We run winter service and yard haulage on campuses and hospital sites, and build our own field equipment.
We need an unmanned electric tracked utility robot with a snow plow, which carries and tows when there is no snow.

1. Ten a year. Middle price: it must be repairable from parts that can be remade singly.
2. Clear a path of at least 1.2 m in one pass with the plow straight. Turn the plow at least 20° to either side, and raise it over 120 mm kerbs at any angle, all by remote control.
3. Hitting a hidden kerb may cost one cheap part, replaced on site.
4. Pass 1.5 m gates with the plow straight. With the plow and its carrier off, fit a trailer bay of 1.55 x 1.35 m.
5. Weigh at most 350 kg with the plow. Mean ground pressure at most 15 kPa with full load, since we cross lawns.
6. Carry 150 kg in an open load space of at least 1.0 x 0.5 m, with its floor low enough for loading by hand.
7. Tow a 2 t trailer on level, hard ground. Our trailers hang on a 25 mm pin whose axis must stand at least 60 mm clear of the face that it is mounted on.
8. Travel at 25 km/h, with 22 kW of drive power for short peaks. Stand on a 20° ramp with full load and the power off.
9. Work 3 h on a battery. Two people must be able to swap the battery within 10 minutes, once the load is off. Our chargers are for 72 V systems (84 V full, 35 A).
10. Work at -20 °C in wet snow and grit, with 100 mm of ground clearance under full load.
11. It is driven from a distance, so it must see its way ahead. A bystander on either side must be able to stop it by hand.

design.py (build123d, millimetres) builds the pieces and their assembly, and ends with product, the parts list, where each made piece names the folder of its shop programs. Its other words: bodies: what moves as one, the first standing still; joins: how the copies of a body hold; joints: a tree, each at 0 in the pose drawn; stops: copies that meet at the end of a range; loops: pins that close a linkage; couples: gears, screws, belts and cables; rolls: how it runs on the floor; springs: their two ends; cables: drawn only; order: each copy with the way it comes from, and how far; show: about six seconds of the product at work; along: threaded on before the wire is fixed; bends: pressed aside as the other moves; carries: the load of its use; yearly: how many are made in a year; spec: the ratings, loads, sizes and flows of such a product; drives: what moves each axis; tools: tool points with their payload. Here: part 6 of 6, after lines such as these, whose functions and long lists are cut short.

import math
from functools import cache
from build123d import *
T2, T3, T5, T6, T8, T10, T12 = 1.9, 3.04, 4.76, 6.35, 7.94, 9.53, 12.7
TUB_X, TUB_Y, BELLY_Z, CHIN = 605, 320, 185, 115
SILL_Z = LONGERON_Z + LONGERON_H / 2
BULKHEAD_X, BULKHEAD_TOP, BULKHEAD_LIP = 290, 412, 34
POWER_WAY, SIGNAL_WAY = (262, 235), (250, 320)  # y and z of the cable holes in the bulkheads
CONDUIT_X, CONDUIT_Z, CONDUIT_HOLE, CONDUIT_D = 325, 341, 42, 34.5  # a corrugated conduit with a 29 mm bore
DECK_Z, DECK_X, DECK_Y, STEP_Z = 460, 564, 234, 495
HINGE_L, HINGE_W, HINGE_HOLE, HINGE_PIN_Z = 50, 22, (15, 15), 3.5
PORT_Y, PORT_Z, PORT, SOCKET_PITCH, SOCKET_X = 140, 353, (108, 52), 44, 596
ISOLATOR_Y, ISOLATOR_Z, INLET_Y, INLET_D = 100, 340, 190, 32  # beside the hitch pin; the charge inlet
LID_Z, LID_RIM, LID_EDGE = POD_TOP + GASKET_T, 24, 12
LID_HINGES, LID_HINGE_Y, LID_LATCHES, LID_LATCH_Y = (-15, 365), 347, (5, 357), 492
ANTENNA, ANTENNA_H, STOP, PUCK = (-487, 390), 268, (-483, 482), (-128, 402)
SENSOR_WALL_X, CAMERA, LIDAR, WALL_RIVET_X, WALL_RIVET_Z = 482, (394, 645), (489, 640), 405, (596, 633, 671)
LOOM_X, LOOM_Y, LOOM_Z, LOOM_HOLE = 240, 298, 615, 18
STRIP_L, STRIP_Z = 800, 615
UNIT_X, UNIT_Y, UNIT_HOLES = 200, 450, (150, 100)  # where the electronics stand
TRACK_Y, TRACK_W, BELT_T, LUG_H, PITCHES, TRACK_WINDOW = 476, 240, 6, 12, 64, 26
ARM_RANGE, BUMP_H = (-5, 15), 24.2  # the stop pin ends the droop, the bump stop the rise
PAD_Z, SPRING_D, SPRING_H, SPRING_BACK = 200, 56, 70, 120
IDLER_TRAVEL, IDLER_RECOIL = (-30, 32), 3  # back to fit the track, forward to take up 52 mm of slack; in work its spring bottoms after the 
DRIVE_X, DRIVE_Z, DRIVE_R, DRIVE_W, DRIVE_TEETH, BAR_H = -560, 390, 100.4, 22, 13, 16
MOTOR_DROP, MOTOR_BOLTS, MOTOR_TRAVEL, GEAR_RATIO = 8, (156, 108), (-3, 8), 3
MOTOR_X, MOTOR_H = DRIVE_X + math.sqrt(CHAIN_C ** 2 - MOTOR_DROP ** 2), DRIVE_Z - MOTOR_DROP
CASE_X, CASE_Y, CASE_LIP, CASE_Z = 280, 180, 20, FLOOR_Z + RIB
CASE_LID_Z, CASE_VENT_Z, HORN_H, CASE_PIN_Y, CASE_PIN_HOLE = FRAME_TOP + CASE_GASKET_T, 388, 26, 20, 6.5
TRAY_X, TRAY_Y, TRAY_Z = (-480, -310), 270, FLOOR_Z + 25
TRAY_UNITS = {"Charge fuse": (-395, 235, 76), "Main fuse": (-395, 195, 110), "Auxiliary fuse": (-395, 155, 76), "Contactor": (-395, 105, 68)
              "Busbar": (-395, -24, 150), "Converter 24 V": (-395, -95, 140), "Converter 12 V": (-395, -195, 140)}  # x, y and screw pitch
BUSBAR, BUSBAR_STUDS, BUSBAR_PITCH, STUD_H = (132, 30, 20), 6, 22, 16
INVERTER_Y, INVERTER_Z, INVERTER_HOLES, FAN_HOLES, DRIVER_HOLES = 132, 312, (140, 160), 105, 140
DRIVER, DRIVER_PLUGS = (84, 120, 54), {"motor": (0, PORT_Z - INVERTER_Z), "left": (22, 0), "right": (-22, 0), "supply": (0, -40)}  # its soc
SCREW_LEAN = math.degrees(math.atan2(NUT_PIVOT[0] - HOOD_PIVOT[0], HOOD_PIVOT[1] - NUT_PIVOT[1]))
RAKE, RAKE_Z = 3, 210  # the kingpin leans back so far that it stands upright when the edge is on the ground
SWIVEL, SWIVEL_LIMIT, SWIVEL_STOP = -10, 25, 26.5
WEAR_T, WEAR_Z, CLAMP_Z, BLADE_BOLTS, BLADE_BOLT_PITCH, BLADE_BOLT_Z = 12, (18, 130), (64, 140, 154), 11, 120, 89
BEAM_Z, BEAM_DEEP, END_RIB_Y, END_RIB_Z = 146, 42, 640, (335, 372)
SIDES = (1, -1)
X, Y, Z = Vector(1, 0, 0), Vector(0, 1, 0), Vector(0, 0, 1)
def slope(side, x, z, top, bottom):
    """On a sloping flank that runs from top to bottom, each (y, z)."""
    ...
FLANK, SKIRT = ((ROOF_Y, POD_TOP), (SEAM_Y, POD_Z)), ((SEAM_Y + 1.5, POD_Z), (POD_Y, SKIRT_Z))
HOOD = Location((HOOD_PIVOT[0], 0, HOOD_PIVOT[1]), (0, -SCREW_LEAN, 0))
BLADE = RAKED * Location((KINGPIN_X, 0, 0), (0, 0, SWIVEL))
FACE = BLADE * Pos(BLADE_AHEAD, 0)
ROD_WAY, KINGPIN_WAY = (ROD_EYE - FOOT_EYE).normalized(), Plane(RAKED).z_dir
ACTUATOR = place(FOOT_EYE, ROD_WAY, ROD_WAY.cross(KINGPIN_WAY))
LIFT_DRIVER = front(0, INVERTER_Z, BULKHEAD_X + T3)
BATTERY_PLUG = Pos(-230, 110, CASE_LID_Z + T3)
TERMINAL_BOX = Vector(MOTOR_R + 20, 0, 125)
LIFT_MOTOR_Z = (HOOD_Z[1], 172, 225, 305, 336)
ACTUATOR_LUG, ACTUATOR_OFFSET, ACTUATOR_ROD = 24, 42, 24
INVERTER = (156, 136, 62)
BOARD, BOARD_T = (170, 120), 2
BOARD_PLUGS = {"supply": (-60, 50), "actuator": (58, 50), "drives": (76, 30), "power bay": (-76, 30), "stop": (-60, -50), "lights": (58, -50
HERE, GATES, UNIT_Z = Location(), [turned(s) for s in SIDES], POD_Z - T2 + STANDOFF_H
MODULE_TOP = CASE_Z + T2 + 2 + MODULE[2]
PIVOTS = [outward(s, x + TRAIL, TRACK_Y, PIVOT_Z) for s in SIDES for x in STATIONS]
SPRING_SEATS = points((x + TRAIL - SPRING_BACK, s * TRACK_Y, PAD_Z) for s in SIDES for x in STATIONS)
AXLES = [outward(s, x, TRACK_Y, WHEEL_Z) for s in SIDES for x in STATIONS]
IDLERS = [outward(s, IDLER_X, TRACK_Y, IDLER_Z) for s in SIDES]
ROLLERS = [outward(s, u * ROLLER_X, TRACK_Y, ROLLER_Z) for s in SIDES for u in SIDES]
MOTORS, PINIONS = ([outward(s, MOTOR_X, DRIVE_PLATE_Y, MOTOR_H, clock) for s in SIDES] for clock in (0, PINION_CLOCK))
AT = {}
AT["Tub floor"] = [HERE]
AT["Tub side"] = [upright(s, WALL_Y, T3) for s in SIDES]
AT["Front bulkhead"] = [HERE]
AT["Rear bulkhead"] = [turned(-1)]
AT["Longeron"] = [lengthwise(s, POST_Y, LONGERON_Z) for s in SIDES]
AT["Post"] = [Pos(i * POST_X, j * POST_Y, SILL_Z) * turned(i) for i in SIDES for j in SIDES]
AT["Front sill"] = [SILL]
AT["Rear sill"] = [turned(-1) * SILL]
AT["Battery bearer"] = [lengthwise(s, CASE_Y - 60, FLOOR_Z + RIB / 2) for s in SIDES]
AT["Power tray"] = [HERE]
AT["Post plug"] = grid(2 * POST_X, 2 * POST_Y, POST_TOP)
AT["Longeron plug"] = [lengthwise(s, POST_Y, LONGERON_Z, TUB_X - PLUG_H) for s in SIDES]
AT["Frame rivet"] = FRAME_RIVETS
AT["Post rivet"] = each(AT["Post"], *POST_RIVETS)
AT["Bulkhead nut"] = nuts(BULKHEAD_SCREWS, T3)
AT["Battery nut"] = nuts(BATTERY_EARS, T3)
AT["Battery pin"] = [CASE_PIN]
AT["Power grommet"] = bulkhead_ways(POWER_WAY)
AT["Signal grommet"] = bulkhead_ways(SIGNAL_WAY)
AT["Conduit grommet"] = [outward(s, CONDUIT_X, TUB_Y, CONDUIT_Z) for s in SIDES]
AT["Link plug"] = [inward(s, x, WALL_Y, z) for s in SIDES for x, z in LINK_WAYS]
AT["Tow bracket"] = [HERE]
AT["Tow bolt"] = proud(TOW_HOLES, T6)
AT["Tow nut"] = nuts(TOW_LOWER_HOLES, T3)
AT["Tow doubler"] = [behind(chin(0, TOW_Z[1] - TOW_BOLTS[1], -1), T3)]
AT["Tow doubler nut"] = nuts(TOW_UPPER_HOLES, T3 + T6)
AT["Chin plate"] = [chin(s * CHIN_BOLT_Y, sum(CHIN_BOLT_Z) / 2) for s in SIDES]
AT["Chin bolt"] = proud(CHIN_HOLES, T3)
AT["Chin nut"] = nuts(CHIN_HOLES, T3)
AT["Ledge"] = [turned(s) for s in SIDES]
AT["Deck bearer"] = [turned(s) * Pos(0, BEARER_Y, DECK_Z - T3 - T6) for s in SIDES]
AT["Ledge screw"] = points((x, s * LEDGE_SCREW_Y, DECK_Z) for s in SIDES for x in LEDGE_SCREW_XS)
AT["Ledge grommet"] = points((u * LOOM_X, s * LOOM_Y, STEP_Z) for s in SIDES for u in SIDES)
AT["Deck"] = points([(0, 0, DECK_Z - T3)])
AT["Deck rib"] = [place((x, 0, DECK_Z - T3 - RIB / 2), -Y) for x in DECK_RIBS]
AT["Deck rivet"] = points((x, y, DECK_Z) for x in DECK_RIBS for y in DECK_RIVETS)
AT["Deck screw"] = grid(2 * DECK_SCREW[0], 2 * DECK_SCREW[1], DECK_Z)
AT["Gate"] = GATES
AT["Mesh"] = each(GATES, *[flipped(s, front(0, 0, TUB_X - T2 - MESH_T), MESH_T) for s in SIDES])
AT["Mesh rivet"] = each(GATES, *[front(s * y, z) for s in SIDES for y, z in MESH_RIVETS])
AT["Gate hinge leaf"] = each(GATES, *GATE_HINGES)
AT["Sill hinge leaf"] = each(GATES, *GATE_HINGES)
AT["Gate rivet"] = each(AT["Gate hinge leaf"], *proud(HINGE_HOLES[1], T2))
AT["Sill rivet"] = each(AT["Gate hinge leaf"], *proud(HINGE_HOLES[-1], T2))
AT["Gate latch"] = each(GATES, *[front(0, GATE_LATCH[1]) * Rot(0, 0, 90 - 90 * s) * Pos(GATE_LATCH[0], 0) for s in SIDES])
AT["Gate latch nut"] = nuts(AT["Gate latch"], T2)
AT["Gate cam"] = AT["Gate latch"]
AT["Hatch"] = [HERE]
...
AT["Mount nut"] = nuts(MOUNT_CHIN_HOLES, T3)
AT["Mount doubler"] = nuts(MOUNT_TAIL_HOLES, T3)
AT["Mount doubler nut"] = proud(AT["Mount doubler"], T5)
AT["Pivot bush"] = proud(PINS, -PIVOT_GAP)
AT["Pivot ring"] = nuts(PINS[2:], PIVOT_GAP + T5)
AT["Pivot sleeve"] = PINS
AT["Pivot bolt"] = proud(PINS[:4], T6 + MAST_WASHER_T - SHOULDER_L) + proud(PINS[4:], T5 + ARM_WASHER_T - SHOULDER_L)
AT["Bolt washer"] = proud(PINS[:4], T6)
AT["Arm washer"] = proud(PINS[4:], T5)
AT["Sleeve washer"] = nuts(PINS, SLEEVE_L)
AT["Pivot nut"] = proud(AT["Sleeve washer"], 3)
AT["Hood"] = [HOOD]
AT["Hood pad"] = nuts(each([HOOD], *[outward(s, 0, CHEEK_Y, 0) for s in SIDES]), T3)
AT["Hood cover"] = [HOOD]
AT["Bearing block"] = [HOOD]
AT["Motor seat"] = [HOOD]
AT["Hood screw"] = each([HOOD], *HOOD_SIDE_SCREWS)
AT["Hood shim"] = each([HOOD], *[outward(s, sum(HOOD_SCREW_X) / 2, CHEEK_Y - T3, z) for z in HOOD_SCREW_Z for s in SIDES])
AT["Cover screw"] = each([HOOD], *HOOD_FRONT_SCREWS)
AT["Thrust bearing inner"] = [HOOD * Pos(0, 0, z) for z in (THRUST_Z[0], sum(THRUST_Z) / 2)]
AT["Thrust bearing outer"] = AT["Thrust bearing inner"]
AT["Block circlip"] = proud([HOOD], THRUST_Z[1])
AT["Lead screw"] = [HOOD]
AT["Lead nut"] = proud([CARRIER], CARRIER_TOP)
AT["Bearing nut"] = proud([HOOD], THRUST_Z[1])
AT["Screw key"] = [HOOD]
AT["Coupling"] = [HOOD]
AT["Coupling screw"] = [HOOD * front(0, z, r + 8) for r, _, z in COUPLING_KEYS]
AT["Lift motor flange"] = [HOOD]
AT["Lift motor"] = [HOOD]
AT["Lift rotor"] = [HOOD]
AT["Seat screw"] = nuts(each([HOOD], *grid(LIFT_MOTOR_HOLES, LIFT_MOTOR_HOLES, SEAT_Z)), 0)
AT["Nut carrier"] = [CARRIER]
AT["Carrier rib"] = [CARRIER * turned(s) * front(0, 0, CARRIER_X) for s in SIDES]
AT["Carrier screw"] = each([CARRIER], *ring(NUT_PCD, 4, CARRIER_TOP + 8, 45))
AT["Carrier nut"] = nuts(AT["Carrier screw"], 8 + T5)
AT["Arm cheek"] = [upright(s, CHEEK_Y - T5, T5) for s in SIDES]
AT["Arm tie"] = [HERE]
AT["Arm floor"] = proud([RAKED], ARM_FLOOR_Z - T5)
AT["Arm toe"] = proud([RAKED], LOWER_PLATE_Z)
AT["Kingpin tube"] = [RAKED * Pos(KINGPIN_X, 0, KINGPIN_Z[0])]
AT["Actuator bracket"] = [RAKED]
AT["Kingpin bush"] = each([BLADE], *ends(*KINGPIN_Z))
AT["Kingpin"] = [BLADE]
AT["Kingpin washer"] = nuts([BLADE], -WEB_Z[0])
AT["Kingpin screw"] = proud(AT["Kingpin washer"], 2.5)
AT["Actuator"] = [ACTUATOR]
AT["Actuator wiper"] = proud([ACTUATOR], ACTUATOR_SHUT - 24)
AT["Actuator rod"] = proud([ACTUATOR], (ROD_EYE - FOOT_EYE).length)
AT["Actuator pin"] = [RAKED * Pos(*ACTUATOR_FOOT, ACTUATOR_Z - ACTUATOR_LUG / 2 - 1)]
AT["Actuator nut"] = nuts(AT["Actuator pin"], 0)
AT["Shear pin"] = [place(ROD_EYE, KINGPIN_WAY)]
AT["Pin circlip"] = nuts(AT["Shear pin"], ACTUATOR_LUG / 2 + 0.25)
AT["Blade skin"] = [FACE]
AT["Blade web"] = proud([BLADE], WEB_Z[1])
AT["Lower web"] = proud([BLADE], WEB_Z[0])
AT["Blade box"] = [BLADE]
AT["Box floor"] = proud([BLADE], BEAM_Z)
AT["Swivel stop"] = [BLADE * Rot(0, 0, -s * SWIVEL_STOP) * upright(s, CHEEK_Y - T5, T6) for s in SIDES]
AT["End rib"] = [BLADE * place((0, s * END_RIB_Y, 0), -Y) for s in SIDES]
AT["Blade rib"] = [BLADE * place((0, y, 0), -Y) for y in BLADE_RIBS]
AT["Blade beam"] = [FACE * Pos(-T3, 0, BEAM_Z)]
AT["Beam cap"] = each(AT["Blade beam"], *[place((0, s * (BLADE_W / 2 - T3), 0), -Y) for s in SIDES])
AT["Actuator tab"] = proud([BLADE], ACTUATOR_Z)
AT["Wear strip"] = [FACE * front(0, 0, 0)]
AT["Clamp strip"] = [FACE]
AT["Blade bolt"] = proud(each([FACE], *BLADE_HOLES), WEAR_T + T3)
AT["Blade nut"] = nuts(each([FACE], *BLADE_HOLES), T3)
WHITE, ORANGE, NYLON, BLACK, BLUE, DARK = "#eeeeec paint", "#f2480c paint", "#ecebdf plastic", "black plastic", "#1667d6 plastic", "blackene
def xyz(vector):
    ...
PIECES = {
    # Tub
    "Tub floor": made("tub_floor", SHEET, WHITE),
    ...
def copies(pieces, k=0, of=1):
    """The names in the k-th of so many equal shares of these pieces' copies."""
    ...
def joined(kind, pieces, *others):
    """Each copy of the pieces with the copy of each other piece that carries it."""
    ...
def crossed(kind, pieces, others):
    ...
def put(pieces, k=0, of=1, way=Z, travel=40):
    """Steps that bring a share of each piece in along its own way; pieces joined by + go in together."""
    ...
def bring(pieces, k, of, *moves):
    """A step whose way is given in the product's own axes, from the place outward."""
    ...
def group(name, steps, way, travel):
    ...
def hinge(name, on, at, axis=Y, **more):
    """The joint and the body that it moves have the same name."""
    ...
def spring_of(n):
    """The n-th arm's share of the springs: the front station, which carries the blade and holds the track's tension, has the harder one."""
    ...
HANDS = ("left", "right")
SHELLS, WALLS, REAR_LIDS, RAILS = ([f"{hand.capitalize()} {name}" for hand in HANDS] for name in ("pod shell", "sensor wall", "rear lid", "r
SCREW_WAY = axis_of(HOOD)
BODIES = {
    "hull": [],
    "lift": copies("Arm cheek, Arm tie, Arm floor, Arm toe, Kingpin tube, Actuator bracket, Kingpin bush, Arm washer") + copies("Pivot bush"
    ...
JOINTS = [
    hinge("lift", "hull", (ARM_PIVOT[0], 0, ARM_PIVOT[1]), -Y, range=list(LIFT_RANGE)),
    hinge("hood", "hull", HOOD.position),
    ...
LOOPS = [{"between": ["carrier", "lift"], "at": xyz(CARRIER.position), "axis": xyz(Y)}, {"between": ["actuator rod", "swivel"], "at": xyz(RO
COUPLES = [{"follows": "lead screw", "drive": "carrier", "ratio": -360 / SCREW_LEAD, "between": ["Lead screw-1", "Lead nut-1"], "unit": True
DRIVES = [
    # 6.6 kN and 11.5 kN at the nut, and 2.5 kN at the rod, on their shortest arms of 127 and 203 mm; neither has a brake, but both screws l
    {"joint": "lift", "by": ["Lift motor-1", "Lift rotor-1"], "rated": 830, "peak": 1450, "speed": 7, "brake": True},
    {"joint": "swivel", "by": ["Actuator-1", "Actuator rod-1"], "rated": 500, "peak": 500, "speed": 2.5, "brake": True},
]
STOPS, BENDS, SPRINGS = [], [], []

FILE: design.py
for k, (hand, side) in enumerate(zip(HANDS, SIDES)):
    drive, track, drive_wheel = f"{hand} drive", f"Track-{k + 1}", f"Drive wheel-{k + 1}"
    BODIES[drive] = copies("Drive shaft, Drive bearing inner, Sprocket key, Hub key, Sprocket, Sprocket circlip, Drive hub, Drive wheel, Drive rim, Hub washer, Hub screw, Shaft washer, Shaft screw", k, 2)
    BODIES[f"{hand} pinion"], BODIES[f"{hand} rotor"] = copies("Gear output, Pinion, Pinion screw", k, 2), copies("Motor rotor", k, 2)
    BODIES[f"{hand} idler"] = copies("Idler hub, Idler bearing outer, Idler wheel, Idler circlip", k, 2)
    slider = f"{hand} slider"
    BODIES[slider] = copies("Slider, Slide shim, Slide strip, Spring rod, Idler axle, Axle lock screw, Idler spacer, Idler bearing inner, Idler washer, Idler screw", k, 2)
    JOINTS += [hinge(drive, "hull", AT["Drive bearing inner"][2 * k + 1].position),
               {**hinge(slider, "hull", AT["Slider"][k].position, X, range=[-IDLER_RECOIL, IDLER_TRAVEL[1]], holds_by="load"), "type": "slide"}, hinge(f"{hand} idler", slider, IDLERS[k].position)]
    STOPS += [{"joint": slider, "at": end, "between": copies(pair, k, 2)} for end, pair in ((-IDLER_RECOIL, "Spring rod, Idler spring"), (IDLER_TRAVEL[1], "Idler axle, Guide"))]
    JOINTS += [hinge(f"{hand} {name}", "hull", MOTORS[k].position) for name in ("pinion", "rotor")]
    COUPLES += [{"follows": f"{hand} pinion", "drive": drive, "between": [f"Pinion-{k + 1}", f"Sprocket-{k + 1}"], "belt": f"Chain-{k + 1}"},
                {"follows": f"{hand} rotor", "drive": f"{hand} pinion", "ratio": GEAR_RATIO, "between": [f"Motor rotor-{k + 1}", f"Gear output-{k + 1}"], "unit": True}]
    DRIVES.append({"joint": drive, "by": [f"Motor stator-{k + 1}", f"Motor rotor-{k + 1}"], "rated": 70, "peak": 200, "speed": 3900, "brake": True})  # 6:1; these torques up to 19 km/h, less on to 25
    followers = [(f"{hand} idler", f"Idler wheel-{2 * k + 1}")]
    for j in range(2):
        n, roller = 2 * k + j, f"{hand} roller {j + 1}"
        BODIES[roller] = copies("Roller, Roller bearing outer", n, 4)
        JOINTS.append(hinge(roller, "hull", ROLLERS[n].position))
        followers.append((roller, f"Roller-{n + 1}"))
    for j in range(4):
        n, arm, axle = 4 * k + j, f"{hand} arm {j + 1}", f"{hand} wheel {j + 1}"
        BODIES[arm] = copies("Trailing arm, Arm bush, Grease screw, Stop pin, Stop sleeve, Bump stop, Axle bearing outer, Arm circlip", n, 8)
        BODIES[axle] = copies("Wheel axle, Axle bearing inner, Wheel spacer, Road wheel, Wheel washer, Wheel screw", n, 8)
        JOINTS += [hinge(arm, "hull", PIVOTS[n].position, range=list(ARM_RANGE), holds_by="load"), hinge(axle, arm, AXLES[n].position)]
        STOPS += [{"joint": arm, "at": end, "between": copies(pair, n, 8)} for end, pair in zip(ARM_RANGE, ("Stop sleeve, Stop plate", "Bump stop, Spring screw"))]
        foot = SPRING_SEATS[n].position
        SPRINGS.append({"copy": copies(*spring_of(n))[0], "from": [arm, xyz(foot)], "to": ["hull", xyz(foot + Z * SPRING_H)]})
        followers.append((axle, f"Road wheel-{2 * n + 1}"))
    BENDS += [[track, name] for name in copies("Road wheel", 4 * k + 3, 8)]  # the last wheel presses the track's rear run aside as it rises
    COUPLES += [{"follows": joint, "drive": drive, "between": [name, drive_wheel], "belt": track} for joint, name in followers]
    lid = f"{hand} lid"
    BODIES[lid] = copies("Middle lid, Lid hinge leaf, Lid rivet, Lid latch, Lid latch nut", k, 2)
    latches = {f"{hand} lid latch {j + 1}": 2 * k + j for j in range(2)}
    JOINTS.append(hinge(lid, "hull", (LID_HINGES[0], side * LID_HINGE_Y, LID_Z + T3 + HINGE_PIN_Z), X * side, range=[0, 180], after=dict.fromkeys(latches, 90), holds_by="hand"))
    for (name, n), way in zip(latches.items(), (-side, side)):
        BODIES[name] = copies("Lid cam", n, 4)
        JOINTS.append(hinge(name, lid, AT["Lid cam"][n].position, Z * way, holds_by=[f"Lid cam-{n + 1}", SHELLS[k] + "-1"]))
# The lids are swung by hand and lie open by their own weight; the tailgate (0.9 N m) stays where its two friction hinges leave it.
BODIES["tailgate"] = copies("Gate, Mesh, Mesh rivet, Gate hinge leaf, Gate rivet, Gate latch, Gate latch nut", 1, 2)
JOINTS.append(hinge("tailgate", "hull", (AT["Gate hinge leaf"][2] * Pos(0, 0, HINGE_PIN_Z)).position, -Y, range=[0, 149], after={f"{hand} gate latch": 90 for hand in HANDS},
                    holds_by=["Gate hinge leaf-3", "Sill hinge leaf-3"]))
for hand, side, n, post in zip(HANDS, SIDES, (3, 2), (3, 4)):
    BODIES[f"{hand} gate latch"] = copies("Gate cam", n, 4)
    JOINTS.append(hinge(f"{hand} gate latch", "tailgate", AT["Gate cam"][n].position, X * -side, holds_by=[f"Gate cam-{n + 1}", f"Post-{post}"]))
PIVOT_WALLS = 2 * copies("Hood") + copies("Arm cheek") + 2 * copies("Nut carrier")

# Every screw in a tapped hole or clinch nut also takes medium thread lock, which is not listed
JOINS = [
    *crossed("weld", "Tub floor", "Tub side, Front bulkhead, Rear bulkhead, Battery bearer, Power tray"), *crossed("weld", "Tub side", "Front bulkhead, Rear bulkhead"),
    *joined("weld", "Longeron", "Tub side"), *[[name, f"{piece}-{i % 2 + 1}", "weld"] for i, name in enumerate(copies("Post")) for piece in ("Tub side", "Longeron")],
    *joined("weld", "Post", "Front sill")[:2], *joined("weld", "Post", "Rear sill")[2:],
    *joined("press", "Post plug", "Post"), *joined("press", "Longeron plug", "Longeron"), *joined("press", "Bulkhead nut", "Front bulkhead"), *joined("press", "Mount nut", "Tub floor"),
    ["Battery nut-1", "Front bulkhead-1", "press"], ["Battery nut-2", "Rear bulkhead-1", "press"],
    *[[wall, floor, "weld"] for wall, floor in zip(copies(", ".join(WALLS)), copies("Pod floor"))], *joined("press", "Tray nut", "Power tray"),
    *[[name, wall + "-1", "press"] for k, wall in enumerate(WALLS) for name in copies("Sensor nut", k, 2)],
    ["Isolator key-1", "Isolator-1", "press"],  # a bayonet holds it
    *joined("press", "Pod nut, Plate nut, Standoff", "Pod floor"),
    *[[name, shell + "-1", kind] for k, shell in enumerate(SHELLS) for kind, pieces in (("weld", "Pod floor"), ("press", "Lid nut, Window nut"), ("glue", "Status light, Lid gasket")) for name in copies(pieces, k, 2)],
    *joined("weld", "Battery end, Battery frame", "Battery case"), *joined("weld", "Battery end", "Battery frame"), *joined("glue", "Battery gasket", "Battery frame"),
    *joined("stake", "Handle rivet", "Battery lid", "Handle"), *joined("press", "Battery pin", "Front bulkhead"), *joined("glue", "Heater mat", "Battery case"), *joined("glue", "Battery module", "Heater mat"),
    ["Battery manager-1", "Battery module-1", "glue"], *joined("glue", "Module pad", "Battery module"),  # adhesive tape places these and the modules; the lid holds them down
    *[[name, tube + "-1", "weld"] for k, tube in enumerate(RAILS) for name in copies("Rail cap, Stub, Spring bracket, Riser, Guide foot, Drive plate", k, 2)],
    *joined("weld", "Stop plate", "Stub"), *joined("weld", "Bracket cap", "Spring bracket"), *joined("weld", "Guide", "Riser", "Guide foot"),
    *joined("weld", "Drive post, Guard wall, Jack lug", "Drive plate"), *joined("press", "Rail nut, Riser nut", "Tub side"), *joined("press", "Tow nut, Chin nut", "Tub floor"),
    *joined("press", "Rail doubler nut", "Rail doubler"), *joined("press", "Tow doubler nut", "Tow doubler"), *joined("press", "Mount doubler nut", "Mount doubler"),
    *joined("glue", "Rail doubler", "Tub side"), *joined("glue", "Tow doubler, Mount doubler", "Tub floor"),  # two-part epoxy on patches that are left bare; it places the doublers, and the bolts clamp them
    *joined("glue", "Slide shim", "Slider"), *joined("glue", "Slide strip", "Slide shim"),
    *joined("glue", "Stop sleeve", "Stop pin"), *joined("press", "Arm bush, Stop pin, Bump stop, Axle bearing outer", "Trailing arm"), *joined("press", "Axle bearing inner", "Wheel axle"),
    *joined("press", "Idler axle", "Slider"), *joined("press", "Idler bearing outer, Idler wheel", "Idler hub"), *joined("press", "Roller bearing outer", "Roller"), *joined("press", "Roller bearing inner", "Roller axle"),
    *joined("press", "Drive bearing outer, Shaft seal", "Drive housing"), *joined("press", "Drive bearing inner", "Drive shaft"),
    *crossed("weld", "Mount", "Wing, Left mast cheek, Right mast cheek"), *crossed("weld", "Mast tie, Mast back", "Left mast cheek, Right mast cheek"),
    ["Wing-1", "Left mast cheek-1", "weld"], ["Wing-2", "Right mast cheek-1", "weld"],
    *[[name, wall, "weld"] for name, wall in zip(copies("Hood pad, Pivot ring"), PIVOT_WALLS)], *crossed("weld", "Arm tie", "Arm cheek"),
    *[[name, wall, "press"] for walls in (PIVOT_WALLS, copies("Hood pad, Pivot ring")) for name, wall in zip(copies("Pivot bush"), walls)],
    *crossed("weld", "Arm cheek, Kingpin tube", "Arm floor, Arm toe"), *crossed("weld", "Actuator bracket", "Arm cheek, Arm floor"), *joined("weld", "Carrier rib", "Nut carrier"), *joined("press", "Kingpin bush", "Kingpin tube"),
    *joined("stake", "Deck rivet", "Deck", "Deck rib"), *joined("stake", "Gate rivet", "Gate", "Gate hinge leaf"), *joined("stake", "Sill rivet", "Sill hinge leaf"), *joined("stake", "Hatch rivet", "Hatch", "Hatch hinge leaf"),
    *joined("stake", "Toggle rivet", "Hatch", "Toggle latch"), *joined("stake", "Floor rivet", "Tub floor", "Floor hinge leaf"), *joined("stake", "Catch rivet", "Front sill"),
    *joined("stake", "Frame rivet", "Front sill"), *joined("stake", "Post rivet", "Post"), *joined("stake", "Plate rivet", "Socket plate"), *joined("stake", "Mesh rivet", "Gate", "Mesh"),
    *joined("stake", "Lid rivet", "Middle lid", "Lid hinge leaf"), *joined("stake", "Roof rivet", "Roof hinge leaf"), *joined("stake", "Duct rivet", "Duct"),
    *[[name, piece + "-1", "stake"] for rivets, pieces in (("Sill rivet", ("Front sill", "Rear sill")), ("Roof rivet, Duct rivet, Wall rivet, Shell rivet", SHELLS), ("Wall rivet", WALLS))
      for k, piece in enumerate(pieces) for name in copies(rivets, k, 2)],
    *crossed("weld", "Blade skin", "Blade web, Lower web, Swivel stop, Blade rib, End rib, Blade beam, Actuator tab"), *crossed("weld", "Swivel stop, Blade rib, End rib", "Blade web, Lower web"),
    *crossed("weld", "Blade box", "Lower web, Box floor"), *joined("weld", "Box floor", "Blade beam"), *[["Actuator tab-1", name, "weld"] for name in copies("Blade rib")[-2:]],
    *joined("weld", "Beam cap", "Blade beam"),
]


def doublers(piece, *moves):
    """Each takes its nuts at the press and is lowered into the welded and coated tub."""
    steps = []
    for k, at in enumerate(AT[piece]):
        name = f"{piece.lower()} {k + 1}"
        steps += [{"group": name, "steps": put(f"{piece}, {piece} nut", k, len(AT[piece]))}, {"put": ["@" + name], "path": [xyz(move) for move in (Plane(at).z_dir * 60, *moves, Z * 550)]}]
    return steps


def track_frame(k):
    """The welded frame with the idler's slider and the drive shaft in its housing."""
    out = Y * SIDES[k]
    return group(f"{HANDS[k]} track frame", [
        *put(RAILS[k]), *put("Rail cap", k, 2), *[step for n in range(4 * k, 4 * k + 4) for step in group(f"stub {n + 1}", put("Stub", n, 8) + bring("Stop plate", n, 8, out * -140), out, 60)],
        *put("Spring bracket", k, 2, travel=60), *put("Bracket cap", k, 2), *put("Riser, Drive plate, Guide foot, Jack lug", k, 2, Y), *put("Drive post", k, 2, -Z), *put("Guard wall", k, 2),
        *put("Guide", k, 2, X), *group(f"{HANDS[k]} slider", put("Slider, Slide shim, Slide strip", k, 2) + put("Idler spring + Spring rod", k, 2, -Z, 150) + put("Tension screw", k, 2, travel=100), X, 300),
        *put("Idler axle, Axle lock screw", k, 2, travel=60), *put("Tension nut", k, 2, travel=50),
        *put("Chain slipper", k, 2, Y), *put("Slipper screw", k, 2), *put("Drive housing, Housing screw, Drive bearing inner + Drive bearing outer, Shaft seal", k, 2), *put("Drive shaft", k, 2, travel=130), *put("Sprocket key, Hub key", k, 2, travel=10),
        *put("Sprocket, Sprocket circlip", k, 2, -Z), *put("Drive hub", k, 2, travel=50), *put("Drive rim", 2 * k, 4, -Z, 50), *put("Drive wheel", k, 2, travel=50), *put("Drive rim", 2 * k + 1, 4),
        *put("Hub washer, Hub screw, Shaft washer, Shaft screw", k, 2, travel=50)], out, 60)


def suspension(n):
    """The arm goes on with its spring and its inner wheel."""
    axle = group(f"axle {n + 1}", put("Wheel axle, Axle bearing inner + Axle bearing outer", n, 8, travel=100), -Y, 130)
    inner, outer = ([*put("Wheel spacer", i, 16, travel=80), *put("Road wheel", i, 16, way, 80), *put("Wheel washer, Wheel screw", i, 16)] for i, way in ((2 * n, -Z), (2 * n + 1, Z)))
    return [*group(f"arm {n + 1}", [*put("Trailing arm, Arm bush, Stop pin, Stop sleeve, Bump stop", n, 8), *put(*spring_of(n)), *axle, *put("Arm circlip", n, 8, travel=80), *inner], Y * SIDES[n // 4], 200),
            *put("Pivot washer, Pivot screw, Grease screw", n, 8), *put("Spring screw, Bracket plug", n, 8, travel=60), *outer]

def running_gear(k):
    out, hand = Y * SIDES[k], HANDS[k]
    motor = "Gear head + Gear output + Motor housing + Motor stator + Motor rotor + Motor brake + Motor encoder + Brake cover"
    roller_ends = "Roller bearing inner + Roller bearing outer, Outer roller spacer"
    idler = put("Idler hub", k, 2) + put("Idler spacer", k, 2, travel=200) + put("Idler bearing inner + Idler bearing outer", k, 2, travel=50)
    idler += put("Idler wheel", 2 * k, 4, -Z, 50) + put("Idler wheel", 2 * k + 1, 4, travel=50) + put("Idler circlip", k, 2)
    return [*track_frame(k), *put("Rail bolt, Riser bolt, Post screw", k, 2, travel=60), *[step for n in range(4 * k, 4 * k + 4) for step in suspension(n)],
            *group(f"{hand} gearmotor", put(motor, k, 2) + put("Pinion", k, 2, -Z) + put("Pinion screw", k, 2) + put("Track skid", k, 2, Y) + put("Skid washer, Skid screw", k, 2), out, 60), *put("Motor screw", k, 2),
            {"put": copies("Chain", k, 2), "in_place": "wound"}, *put("Link plug", k, 2, travel=20),  # laid round, and closed on the sprocket by a link that goes in through the plug's slot
            *group(f"{hand} jack", put("Jack screw", k, 2) + put("Jack nut", k, 2, -Z, 60), -X, 50),
            {"put": [f"{hand.capitalize()} chain guard-1"], "path": [xyz(out * 22), xyz(X * -500)]}, *put("Guard screw", k, 2),
            *group(f"{hand} idler", idler, out, 220), *put("Idler washer, Idler screw", k, 2),
            *[step for n in (2 * k, 2 * k + 1) for step in group(f"roller {n + 1}", put("Roller", n, 4) + put("Roller axle", n, 4, travel=270) + put(roller_ends, n, 4, travel=70) + put("Inner roller spacer", n, 4, -Z, 60), out, 300)],
            *put("Roller inner screw", k, 2), {"put": copies("Track, Track clips", k, 2), "in_place": "wound"}]  # endless; it is worked on with the tension screw backed off, which then goes in until the spring bottoms, and back 3 mm


def pod(k):
    hand, up = HANDS[k], Z * SIDES[k]
    units = ("Computer, Navigation unit", "Controller board, Radio")[k]
    rear_lid = [*put(REAR_LIDS[k]), *put("Antenna, Antenna nut, Stop button + Stop head, Stop nut", k, 2), *put("Stop contacts", k, 2, -Z), *(put("Puck, Puck nut") if k == 0 else [])]
    middle_lid = [*put("Middle lid, Lid latch, Lid latch nut", k, 2), *put("Lid cam", k, 2, -Z), *put("Lid hinge leaf + Roof hinge leaf, Lid rivet", k, 2)]
    return [*group(f"{hand} pod", [
        *put("Pod floor, Pod nut, Plate nut", k, 2, travel=30), *put("Standoff", k, 2, -Z), *group(f"{hand} sensor wall", put(WALLS[k]) + put("Sensor nut", k, 2), Z, 40),
        *group(f"{hand} pod shell", put(SHELLS[k]) + put("Lid nut, Window nut, Pod grommet", k, 2, travel=12), Z, 150), *put("Wall rivet, Shell rivet", k, 2),
        *put("Camera + Camera glass, Lidar + Lidar glass", k, 2, travel=200), *put("Sensor screw", k, 2, travel=200), *put("Window gasket, Window", k, 2, up), *put("Window screw, Status light", k, 2),
        *put(units, travel=150), *put("Unit screw", k, 2), *put("Lid gasket", k, 2, up), *put("Lid spacer", k, 2), *put("Front lid", k, 2, up),
        {"group": f"{hand} middle lid", "steps": middle_lid}, {"put": [f"@{hand} middle lid"], "path": [xyz(Y * -14 * SIDES[k]), xyz(Z * 60)]}, *put("Roof rivet", k, 2),
        *group(f"{hand} rear lid", rear_lid, Z, 80), *put("Lid screw", k, 2)], Z, 220),
        *group(f"{hand} ledge", put("Deck bearer, Ledge, Ledge screw, Ledge grommet", k, 2), Y * -SIDES[k], 100), *put("Pod bolt", k, 2),
        *put("Side plate", k, 2, Y), *put("Plate screw, Roller outer screw", k, 2), *put("Duct", k, 2, -Y), *put("Duct rivet", k, 2)]


def gate(k):
    steps = [*put("Gate", k, 2), *put("Mesh", 2 * k, 4, -Z), *put("Mesh", 2 * k + 1, 4), *put("Mesh rivet, Gate latch, Gate latch nut", k, 2, travel=50), *put("Gate hinge leaf + Sill hinge leaf, Gate rivet", k, 2)]
    return [*group(f"gate {k + 1}", steps, X * SIDES[k], 60), *put("Sill rivet", k, 2), *put("Gate cam", k, 2, -Z, 50)]


def pivots(k):
    """The k-th pair of the lift's pivots."""
    washers = put("Bolt washer", k, 2) if k < 2 else put("Arm washer")
    return [*washers, *put("Pivot bolt", k, 3, travel=50), *put("Sleeve washer, Pivot nut", k, 3, travel=17)]


BATTERY = [*put("Battery case"), *put("Battery end", travel=20), *put("Battery frame"), *put("Heater mat, Battery module, Battery manager", travel=230), *put("Battery vent, Vent nut", travel=15),
           *put("Module pad", travel=100), *put("Battery gasket, Case spacer"),
           *group("battery lid", put("Battery lid, Handle, Handle rivet, Battery socket, Socket screw"), Z, 40), *put("Case screw")]
LIFT_DRIVE = [*put("Bearing block"), *put("Thrust bearing inner + Thrust bearing outer", 0, 2), *put("Thrust bearing inner + Thrust bearing outer", 1, 2), *put("Block circlip"),
              *put("Lead screw + Lead nut", way=-Z, travel=80), *put("Bearing nut"), *put("Screw key", way=X, travel=10), *put("Coupling"),
              *group("lift motor", put("Lift motor flange + Lift motor + Lift rotor") + put("Motor seat", way=-Z, travel=70) + put("Seat screw"), SCREW_WAY, 50),
              *put("Coupling screw"), *group("hood", put("Hood, Hood pad", travel=20) + put("Pivot bush", 0, 3), -Plane(HOOD).x_dir, 100),
              *bring("Hood shim", 0, 1, Plane(HOOD).x_dir * 90), *put("Hood screw")]
ORDER = [
    *put("Tub floor"), *put("Mount nut, Tow nut, Chin nut", travel=200), *[step for k in (0, 1) for step in group(f"{HANDS[k]} tub side", put("Tub side, Rail nut, Riser nut", k, 2), Y * SIDES[k], 40)],
    *group("power tray", put("Power tray, Tray nut"), Z, 400), *bring("Battery bearer", 0, 1, Z * 400),
    *group("front bulkhead", put("Front bulkhead, Bulkhead nut") + put("Battery nut", 0, 2) + put("Battery pin", way=-Z), Z, 400), *group("rear bulkhead", put("Rear bulkhead") + put("Battery nut", 1, 2), Z, 400),
    *bring("Longeron", 0, 1, X * 1250), *put("Post", travel=160), *bring("Front sill, Rear sill", 0, 1, Z * 280), *put("Post plug, Longeron plug, Conduit grommet"),
    *doublers("Rail doubler"), *doublers("Tow doubler", X * 40), *doublers("Mount doubler", X * 60),
    *put("Power grommet, Signal grommet"), *put("Tow bracket", way=-X), *put("Tow bolt, Chin plate, Chin bolt, Frame rivet, Post rivet"),
    *running_gear(0), *running_gear(1),
    *bring("Isolator", 0, 1, X * 60, Z * 400), *put("Isolator nut, Isolator key, Charge inlet, Inlet nut, Inlet cap"),
    *bring(", ".join(TRAY_UNITS), 0, 1, Z * 90, X * -50, Z * 400), *bring("Tray screw", 0, 1, Z * 90, X * -50, Z * 400),
    *bring("Inverter, Inverter fan, Lift driver", 0, 1, X * 60, Z * 500), *bring("Inverter screw, Driver screw", 0, 1, X * 110, Z * 500),
    *group("tool sockets", put("Socket plate, Plate rivet, Tool socket, Socket nut"), X, 60), *put("Catch"), *put("Catch rivet"),
    *group("hatch", put("Hatch, Hatch hinge leaf + Floor hinge leaf, Hatch rivet"), X, 60), *bring("Toggle latch", 0, 1, Z * 3, X * 40), *put("Toggle rivet, Floor rivet, Tool plug + Spare cap, Socket cap"),
    *pod(0), *pod(1), *gate(0), *gate(1),
    *group("mast", [*put("Mount"), *put("Left mast cheek, Right mast cheek", way=(X - Z).normalized()), *put("Wing", way=Y), *put("Mast back", way=(Z - X).normalized(), travel=80),
                    *put("Mast tie", way=X, travel=160)], (X - Z).normalized(), 100), *put("Mount bolt"),
    *group("battery", BATTERY, Z, 520), *put("Battery screw, Battery plug"), *group("deck", put("Deck") + put("Deck rib", way=-Y) + put("Deck rivet"), Z, 280), *put("Deck screw"),
    *group("push arm", [*put("Kingpin tube"), *put("Arm floor", travel=60), *put("Arm toe", way=-Z), *put("Arm cheek", 0, 2, -Z), *put("Arm cheek", 1, 2), *put("Actuator bracket", way=-Z, travel=90),
                        *put("Arm tie", way=-X, travel=80), *put("Pivot ring", 0, 2, travel=20), *put("Kingpin bush"), *put("Pivot bush, Pivot sleeve", 1, 3)], X, 120), *pivots(1),
    *group("nut carrier", put("Nut carrier, Carrier rib") + put("Pivot ring", 1, 2, travel=20) + put("Pivot bush, Pivot sleeve", 2, 3), SCREW_WAY, 100), *pivots(2),
    *group("lift drive", LIFT_DRIVE + put("Pivot sleeve", 0, 3), SCREW_WAY, 240), *pivots(0), *put("Carrier screw, Carrier nut"),
    *put("Hood cover", way=X), *put("Cover screw"),
    *group("blade", [*put("Blade skin"), *put("Blade beam, Lower web, Blade web, Swivel stop, Blade rib, End rib, Actuator tab, Box floor, Blade box", way=-X, travel=110),
                     *put("Beam cap", 0, 2, -Z), *put("Beam cap", 1, 2), *put("Wear strip"), *put("Clamp strip", way=X), *put("Blade bolt, Blade nut")],
           Plane(BLADE).x_dir, 100), *put("Kingpin", travel=170), *put("Kingpin washer, Kingpin screw", travel=80),
    *put("Actuator + Actuator wiper + Actuator rod", way=-X, travel=80), *put("Actuator pin, Shear pin"), *put("Actuator nut", travel=20), *put("Pin circlip", way=-X, travel=20),
]


def led(d, finish, *corners):
    """A cable in the hull through these corners, each taken at a radius of 3.3 diameters."""
    corners = [Vector(c) for c in corners]
    ways = [(b - a).normalized() for a, b in zip(corners, corners[1:])]
    stations = [(corners[0], ways[0])]
    for corner, before, after in zip(corners[1:], ways, ways[1:]):
        back = 3.3 * d * math.tan(math.radians(before.get_angle(after) / 2))
        stations += [(corner - before * back, before), (corner + after * back, after)]
    return hung(d, finish, *[("hull", *station) for station in stations + [(corners[-1], ways[-1])]])


def hung(d, finish, *stations):
    return {"d": d, "finish": finish, "through": [[body, xyz(Vector(at)), xyz(Vector(way).normalized())] for body, at, way in stations]}


def on_hood(at, way):
    return "hood", (HOOD * Pos(*at)).position, Vector(way).rotate(Axis.Y, -SCREW_LEAN)


def down_duct(side, end, shift=0, lift=0):
    """From inside a pod through both grommets to above the longeron."""
    x = end * LOOM_X + shift
    return [(x, side * (TUB_Y + 30), LOOM_Z + lift), (x, side * (LOOM_Y - lift), LOOM_Z + lift), (x, side * (LOOM_Y - lift), SILL_Z + 15)]


def off_board(name, high=22):
    """Up out of one of the controller's plugs."""
    x, y = BOARD_PLUGS[name]
    return [(UNIT_X + x, y - UNIT_Y, UNIT_Z + BOARD_T + rise) for rise in (9, 9 + high)]


def off_driver(name, ahead):
    """Forward out of one of the lift driver's sockets."""
    return [(LIFT_DRIVER * Pos(*DRIVER_PLUGS[name], DRIVER[2] + 14 + step)).position for step in (0, ahead)]


def to_bay(side, end, shift, spread, lift=-2):
    """On down the tub's side and through a bulkhead."""
    x, y, z = end * LOOM_X + shift, side * (SIGNAL_WAY[0] + spread), SIGNAL_WAY[1] - 6
    return [*down_duct(side, end, shift, lift), (x, y, SILL_Z + 15), (x, y, z), (end * (BULKHEAD_X + 22), y, z)]


def pod_to_pod(end, x, shift, lift):
    """Left to right through a bay, so that the battery lifts out past it."""
    left, right = ([*to_bay(s, end, shift, 0, lift)[:-1], (end * x, s * SIGNAL_WAY[0], SIGNAL_WAY[1] - 6)] for s in SIDES)
    return left + right[::-1]


def off_plug(across, up=0):
    """Each of the plug's four cables has a seal of its own."""
    return (BATTERY_PLUG * Pos(-45, across, 18 + up)).position


def onto_busbar(k, z):
    """Down to its k-th stud from the front."""
    x, y, _ = TRAY_UNITS["Busbar"]
    return [(x + ((BUSBAR_STUDS - 1) / 2 - k) * BUSBAR_PITCH, y, level) for level in (z, TRAY_Z + BUSBAR[2] + STUD_H)]


def to_inverter(side, rise):
    """Along the tub's floor, through both bulkheads."""
    y, z = POWER_WAY
    return [(BULKHEAD_X + 50, side * y, z + rise), (BULKHEAD_X + 50, side * INVERTER_SIDE, z + 28 + rise)]


def to_lift_driver(x, u):
    """Beside the right inverter's leads, and on round its front."""
    (y, z), (socket, ahead) = POWER_WAY, off_driver("supply", 45)
    return [(x, -y - 20, z + 3 * u), (-330, -y - 16, z + 3 * u), (ahead.X, -y - 16, z + 3 * u), (ahead.X, -60, z + 3 * u), ahead + Z * 3 * u, socket + Z * 3 * u]


def module_link(a, b):
    return led(10, LIVE, (*a, MODULE_TOP), (*a, MODULE_TOP + 36), (*b, MODULE_TOP + 36), (*b, MODULE_TOP))


# Supply rails
#   72 V (84 V when full): four modules in series and their manager, 350 A fuse, isolator and contactor with precharge, all for 125 V DC; 330 A at peak, 50 mm2 to the contactor and 35 mm2 to each inverter. It floats from the hull.
#         One 50 mm2 return runs from the battery's plug to the busbar, where both inverters, the lift driver, the converters and the charge inlet each have a stud. The heating mat hangs on the manager.
#         Each thin lead begins at a 20 A fuse beside the contactor: the auxiliary fuse, ahead of it, feeds the converters and the precharge relay; the lift fuse, behind it, feeds the lift driver
#         (13 A at peak, 2.5 mm2) and takes the precharge back to the inverters. The links from the contactor's studs to these fuses are 6 mm2, double-insulated and under 130 mm long.
#         Charging: an outside charger gives 84 V and up to 35 A (2 h) through the inlet, a 50 A fuse and 10 mm2. The pilot contacts wake the manager, and the board then keeps the contactor open.
#   24 V, 20 A converter: controller board, and from it contactor coil, precharge relay, both brakes, the status lights and the swivel actuator (5 A).
#   12 V, 15 A converter: computer, and from it the left camera and lidar and the navigation unit; radio with its switch, and from it the right camera and lidar.
# Loads
#   Track motors: left and right inverter, 105 A a phase and 300 A for seconds; three 25 mm2 phases (d 10), encoder, thermistor and brake leads run in one conduit a side. Fans: the inverters' plugs.
#   Lift motor and its encoder: lift driver, through the tool plug. Swivel actuator, its end switches and potentiometer: two relays and an input of the board, through the same plug.
#   Stop buttons: two channels of opposite polarity, each through one contact of both buttons to a force-guided relay on the board. The two relays, in series, feed the coils of contactor, precharge,
#         brakes and swivel relays, and the first channel also feeds the safe torque off inputs of inverters and lift driver; no core of the cables to them stays live after a stop. The board reads
#         both relays' break contacts and the contactor's mirror contact, and starts only on command and after it has seen all three drop. Every one of those coils is clamped at 22 V, so that
#         they let go quickly whichever end is opened. A normal stop is ramped at 0.2 g by the inverters before the brakes close. Status lights: an output of the board.
#   CAN joins board, inverters, lift driver, battery manager and computer; Ethernet joins computer, switch, cameras and lidars.
# Where only one thin cable reaches a unit, it has all the cores that the unit needs. Ties hold the cables every 200 mm; they are not drawn
LIVE, RETURN, SIGNAL = "orange rubber", "black rubber", "grey rubber"
PLUG_X, PLUG_Y, PLUG_Z = xyz(off_plug(0))
CHARGE_Y, MAIN_Y, AUX_Y, CONTACTOR_Y, PRECHARGE_Y, LIFT_Y, *_ = (y for _, y, _ in TRAY_UNITS.values())
LIVE_Y, LOAD_Y, FUSE_TOP = CONTACTOR_Y + 13.5, CONTACTOR_Y - 13.5, TRAY_Z + 30
UNIT_TOP, INVERTER_SIDE, STUD_Z = UNIT_Z + 20, INVERTER_Y + INVERTER[0] / 2, TRAY_Z + 68
INLET_END, INVERTER_TOP = 22 - TUB_X, INVERTER_Z + INVERTER[1] / 2
CABLES = [
    # Plus through main fuse and isolator to the contactor, minus to the busbar
    led(12, LIVE, off_plug(16), (-342, PLUG_Y + 16, PLUG_Z), (-342, PLUG_Y + 16, 345), (-362, MAIN_Y, 300), (-362, MAIN_Y, TRAY_Z + 42)),
    led(12, LIVE, (-425, MAIN_Y, TRAY_Z + 42), (-425, MAIN_Y, ISOLATOR_Z), (-500, ISOLATOR_Y + 14, ISOLATOR_Z), (-557, ISOLATOR_Y + 14, ISOLATOR_Z)),
    led(12, LIVE, (-557, ISOLATOR_Y - 14, ISOLATOR_Z), (-470, ISOLATOR_Y - 14, ISOLATOR_Z), (-395, LIVE_Y, ISOLATOR_Z), (-395, LIVE_Y, TRAY_Z + 74)),
    led(12, RETURN, off_plug(-16), (-342, PLUG_Y - 16, PLUG_Z), (-342, PLUG_Y - 16, 350), *onto_busbar(0, 300)),
    # Auxiliary fuse, converters and their return
    led(6, LIVE, (-395, LIVE_Y + 4, STUD_Z), (-412, AUX_Y, STUD_Z), (-412, AUX_Y, FUSE_TOP)),
    led(6, LIVE, (-376, AUX_Y + 6, FUSE_TOP), (-376, AUX_Y + 6, 280), (-322, 140, 280), (-322, -70, 280), (-378, -70, 280), (-378, -70, TRAY_Z + 44)),
    led(6, RETURN, *onto_busbar(4, 290)[::-1], (-415, -95, 290), (-415, -95, TRAY_Z + 44)),
    led(6, LIVE, (-445, -125, TRAY_Z + 44), (-445, -125, 285), (-445, -170, 285), (-445, -170, TRAY_Z + 44)),
    # Precharge from the auxiliary fuse to the lift fuse, and its coil
    led(4, LIVE, (-376, AUX_Y - 6, FUSE_TOP), (-376, AUX_Y - 6, 264), (-345, 135, 264), (-345, PRECHARGE_Y + 8, 264), (-376, PRECHARGE_Y + 8, 264), (-376, PRECHARGE_Y + 8, TRAY_Z + 24)),
    led(4, LIVE, (-376, PRECHARGE_Y - 2, TRAY_Z + 24), (-376, PRECHARGE_Y - 2, 264), (-376, LIFT_Y + 6, 264), (-376, LIFT_Y + 6, FUSE_TOP)),
    led(4, SIGNAL, (-395, CONTACTOR_Y - 27, 230), (-395, PRECHARGE_Y + 15, 230)),
    # Lift fuse, and the lift driver's two leads
    led(6, LIVE, (-395, LOAD_Y - 4, STUD_Z), (-412, LIFT_Y, STUD_Z), (-412, LIFT_Y, FUSE_TOP)),
    led(4, LIVE, (-376, LIFT_Y - 6, FUSE_TOP), (-376, LIFT_Y - 6, 300), (-395, LIFT_Y - 6, 352), (-395, -POWER_WAY[0] - 20, 352), *to_lift_driver(-395, 1)),
    led(4, RETURN, *onto_busbar(3, 352)[::-1], (-406, -POWER_WAY[0] - 20, 352), *to_lift_driver(-406, -1)),
    # The inverters: plus from the contactor's stud, minus from the busbar
    led(10, LIVE, (-395, LOAD_Y, TRAY_Z + 74), (-395, LOAD_Y, 395), (-400, POWER_WAY[0], 395), (-400, POWER_WAY[0], POWER_WAY[1] - 8), *to_inverter(1, -8)),
    led(10, LIVE, (-399, LOAD_Y, STUD_Z), (-490, LOAD_Y, STUD_Z), (-490, -POWER_WAY[0], STUD_Z), (-430, -POWER_WAY[0], POWER_WAY[1] - 8), *to_inverter(-1, -8)),
    led(10, RETURN, *onto_busbar(1, 380)[::-1], (-366, POWER_WAY[0], 380), (-366, POWER_WAY[0], POWER_WAY[1] + 8), *to_inverter(1, 8)),
    led(10, RETURN, *onto_busbar(2, 345)[::-1], (-384, -POWER_WAY[0], 345), (-384, -POWER_WAY[0], POWER_WAY[1] + 8), *to_inverter(-1, 8)),
    # Charging: plus through its fuse to the battery's side of the main fuse, minus to the busbar, the pilot contacts to the battery's plug
    led(7, LIVE, (INLET_END, INLET_Y + 8, ISOLATOR_Z), (-530, INLET_Y + 8, ISOLATOR_Z), (-480, CHARGE_Y, ISOLATOR_Z), (-412, CHARGE_Y, ISOLATOR_Z), (-412, CHARGE_Y, FUSE_TOP)),
    led(7, LIVE, (-378, CHARGE_Y + 6, FUSE_TOP), (-378, CHARGE_Y + 6, 285), (-378, MAIN_Y - 2, 285), (-378, MAIN_Y - 2, TRAY_Z + 42)),
    led(7, RETURN, (INLET_END, INLET_Y - 8, ISOLATOR_Z), (-545, INLET_Y - 8, ISOLATOR_Z), (-500, 165, 372), *onto_busbar(5, 372)),
    led(4, SIGNAL, (INLET_END, INLET_Y, ISOLATOR_Z + 8), (-555, INLET_Y, ISOLATOR_Z + 8), (-450, 150, 412), (-380, PLUG_Y, 412), (-345, PLUG_Y, PLUG_Z - 4), off_plug(0, -4)),
    # In the battery: the modules in series, both poles to the socket, the heating mat
    module_link((-60, 87), (-60, -87)), module_link((-45, -130), (45, -130)), module_link((252, -87), (252, 87)),
    led(10, RETURN, (135, 22, 378), (135, -20, 378), (-230, -20, 378), (-230, 98, 378), (-230, 98, CASE_LID_Z - 5)), led(10, LIVE, (-230, 122, MODULE_TOP), (-230, 122, CASE_LID_Z - 15)),
    led(3, LIVE, (271, 120, CASE_Z + 6), (271, 120, 378), (235, 120, 378)),
    # The manager's CAN, and the front bay
    led(5, SIGNAL, off_plug(0, 4), (-330, PLUG_Y, PLUG_Z + 4), (-330, 160, PLUG_Z + 4), (-336, 200, 420), (-336, 240, 312), (BULKHEAD_X + 50, 240, 312), (BULKHEAD_X + 50, INVERTER_SIDE, 312)),
    *[led(5, SIGNAL, *off_driver(hand, 25), (BULKHEAD_X + 96, s * 22, 412), (BULKHEAD_X + 42, s * 75, 412), (BULKHEAD_X + 42, s * 75, INVERTER_TOP)) for hand, s in zip(HANDS, SIDES)],
    led(8, SIGNAL, *off_driver("motor", 90), (520, PORT_Y - SOCKET_PITCH / 2, PORT_Z), (SOCKET_X - 18, PORT_Y - SOCKET_PITCH / 2, PORT_Z)),
    led(5, SIGNAL, *off_board("drives"), (LOOM_X + 5, -385, LOOM_Z - 2), *to_bay(-1, 1, 3.2, 6), (BULKHEAD_X + 50, -250, 300), (BULKHEAD_X + 50, -INVERTER_SIDE, 300)),
    led(5, SIGNAL, *off_board("actuator"), (LOOM_X - 3.2, -372, LOOM_Z - 2), *to_bay(-1, 1, -3.2, -4), (400, -246, 300), (470, -100, 300), (520, PORT_Y - SOCKET_PITCH / 2, PORT_Z - 6), (SOCKET_X - 18, PORT_Y - SOCKET_PITCH / 2, PORT_Z - 6)),
    led(5, SIGNAL, (UNIT_X + 36.5, 392, LOOM_Z - 8), *to_bay(1, 1, -3.2, 6), (BULKHEAD_X + 50, 250, 300), (BULKHEAD_X + 50, INVERTER_SIDE, 300)),
    led(5, BLUE, (UNIT_X + 40, 392, LOOM_Z + 6), *pod_to_pod(1, 440, 0, 3.5), (200, -372, LOOM_Z + 10), (-80, -372, UNIT_TOP), (-110, -420, UNIT_TOP), (-135, -420, UNIT_TOP)),
    led(5, LIVE, *off_board("supply"), (100, -380, LOOM_Z - 2), (-200, -380, LOOM_Z - 2), *to_bay(-1, -1, 3.2, 6), (-360, -200, 320), (-360, -85, 300), (-360, -85, TRAY_Z + 44)),
    led(5, LIVE, (-UNIT_X - 43.5, -397.5, LOOM_Z - 6), *to_bay(-1, -1, -3.2, -4), (-380, -246, 320), (-380, -190, 300), (-380, -190, TRAY_Z + 44)),
    led(5, LIVE, (UNIT_X - 66, 420, UNIT_TOP), (100, 420, UNIT_TOP), (60, 375, LOOM_Z), (-200, 380, LOOM_Z - 2), *to_bay(1, -1, 3.2, 6), (-490, 240, 320), (-490, -190, 320), (-430, -190, 300), (-430, -190, TRAY_Z + 44)),
    led(4, SIGNAL, *off_board("power bay"), (60, -385, LOOM_Z + 3), (-200, -385, LOOM_Z + 3), *to_bay(-1, -1, 2.6, 0, 3.2), (-335, -200, 330), (-310, -120, 310), (-310, CONTACTOR_Y, 310), (-310, CONTACTOR_Y, 245), (-368, CONTACTOR_Y, 245)),
    led(3, SIGNAL, *off_board("feedback"), (LOOM_X - 4.2, -385, LOOM_Z + 3), *to_bay(-1, 1, -4.2, 0, 2.8), (400, -250, 294), (470, -104, 294), (520, PORT_Y - SOCKET_PITCH / 2, PORT_Z + 6), (SOCKET_X - 18, PORT_Y - SOCKET_PITCH / 2, PORT_Z + 6)),
    # The stop buttons: four cores, two for each channel
    led(4, SIGNAL, (STOP[0] + 15, STOP[1], LID_Z - 35), (-330, STOP[1], LID_Z - 35), (-300, 385, LOOM_Z + 3), *pod_to_pod(-1, 520, -2.6, 3.2), (-300, -385, LOOM_Z + 3), (-330, 8 - STOP[1], LID_Z - 35), (STOP[0] + 15, 8 - STOP[1], LID_Z - 35)),
    led(5, SIGNAL, (STOP[0] + 15, -STOP[1], LID_Z - 35), (90, -STOP[1], LID_Z - 35), *off_board("stop", 40)[::-1]),
    led(5, BLUE, (-UNIT_X + 55, UNIT_Y, UNIT_TOP), (UNIT_X - 66, UNIT_Y, UNIT_TOP)), led(3, RETURN, (*PUCK, LID_Z - 11), (*PUCK, 660), (-170, 430, 640), (-170, 430, UNIT_Z + 32)),
    led(4, RETURN, (*ANTENNA, LID_Z - 13), (*ANTENNA, 660), (0, 440, 660), (100, 470, 620), (UNIT_X - 66, 470, 620)),
    led(4, RETURN, (ANTENNA[0], -ANTENNA[1], LID_Z - 13), (ANTENNA[0], -ANTENNA[1], 640), (-320, -UNIT_Y, UNIT_TOP), (-UNIT_X - 65, -UNIT_Y, UNIT_TOP)),
    hung(8, RETURN, ("hull", (SOCKET_X + 66, PORT_Y - SOCKET_PITCH / 2, PORT_Z), X), ("hull", (692, 99, 369), (0, -38, 32)), ("hull", (660, 80, 385), -X), ("hull", (631, 50, 385), -Y), ("hull", (631, 20, 415), Z),
         ("hull", (628, 0, 640), Z), on_hood((-76, -20, 110), Z), on_hood((-74, -24, 326), Z), on_hood((-37, -12, 370), (74, 24, 0)), on_hood((0, 0, LIFT_MOTOR_Z[-1]), -Z)),
    hung(6, RETURN, ("hull", (SOCKET_X + 66, PORT_Y - SOCKET_PITCH / 2, PORT_Z - 4), X), ("hull", (750, 105, 320), (1, -0.3, -0.7)), ("lift", (800, 30, 275), (0.3, -1, -0.5)), ("lift", (832, -8, 235), (1, 0, -0.4)),
         ("lift", (850, 40, 225), Y), ("actuator", (ACTUATOR * Pos(0, ACTUATOR_OFFSET + 8, 22)).position, ROD_WAY)),
]
for s in SIDES:
    crossing = [(290, 375, LOOM_Z + 3), *pod_to_pod(1, 450, 4.2, 2.8), (270, -380, LOOM_Z + 12)]
    feeds = (UNIT_X + 66, -UNIT_X + 65)[s < 0]
    CABLES += [
        led(CONDUIT_D, RETURN, (CONDUIT_X, s * INVERTER_SIDE, CONDUIT_Z), (CONDUIT_X, s * 530, CONDUIT_Z), (130, s * 530, 365), (-30, s * 530, 335), (-150, s * 481, MOTOR_H - 6), (MOTOR_X + TERMINAL_BOX.X, s * 481, MOTOR_H - 6)),
        led(3, SIGNAL, slope(s, STRIP_L / 2 - 15, STRIP_Z, *FLANK).position, (STRIP_L / 2 - 15, s * 530, STRIP_Z - 8), (320, s * 500, LOOM_Z), *crossing * (s > 0), *off_board("lights")[::-1]),
        *[led(5, BLUE, (SENSOR_WALL_X + T2, s * y0, z0), (400, s * y0, z0), (330, s * (UNIT_Y + dy), 628), (feeds + 30 * (s < 0), s * (UNIT_Y + dy), 628), *[(feeds, s * (UNIT_Y + dy), 612)] * (s < 0))
          for (y0, z0), dy in ((CAMERA, -10), (LIDAR, 10))],
    ]


def driven_to(x, seconds):
    turn = round(math.degrees(x / (DRIVE_R + BELT_T / 2)))
    return {"move": {"roll": x, "left drive": turn, "right drive": turn}, "seconds": seconds}


def on_blade(y, z):
    return xyz((FACE * Pos(0, y, z)).position)


product = {
    "name": "Tracked utility robot with snow blade",
    "yearly": 10,
    "pieces": PIECES,
    "bodies": BODIES,
    "joins": JOINS,
    "joints": JOINTS,
    "stops": STOPS,
    "loops": LOOPS,
    "couples": COUPLES,
    "bends": BENDS,
    "drives": DRIVES,
    "springs": SPRINGS,
    "rolls": {"along": xyz(X), "wheels": []},
    "cables": CABLES,
    "order": ORDER,
    "tools": [{"on": "Wear strip-1", "at": on_blade(0, WEAR_Z[0]), "payload_kg": 20}, {"on": "Deck-1", "at": [0, 0, DECK_Z], "payload_kg": 150}],  # the snow on the blade is an estimate
    "carries": [{"on": ["Deck-1"], "newtons": 1500}],
    "show": [
        {"move": {"lift": 28, "swivel": SWIVEL_LIMIT - SWIVEL}, "seconds": 1.2}, {"move": {"lift": -RAKE}, "seconds": 1.2}, driven_to(700, 1.8),
        {"move": {"lift": 20}, "seconds": 0.6}, {"move": {"swivel": -SWIVEL_LIMIT - SWIVEL}, "seconds": 0.9}, driven_to(0, 1), {"move": {"lift": 0, "swivel": 0}, "seconds": 0.6},
    ],
    "spec": {
        "grams": 270000,
        "volts": 72, "watts": 22000, "run_hours": 3, "hot": {"Heater mat-1": 45},
        "loads": [  # all that the tracks grip with a full load: towing, on the blade's middle and on either end, and square to the blade at its full angle
            {"on": "Tow bracket-1", "newtons": 3600, "way": xyz(-X)},
            *[{"on": "Blade skin-1", "newtons": 3600, "way": xyz((-X).rotate(Axis.Z, angle)), "at": on_blade(y, BEAM_Z)} for y, angle in ((0, 0), (END_RIB_Y, 0), (-END_RIB_Y, 0), (0, -SWIVEL_LIMIT))],
        ],
    },
}
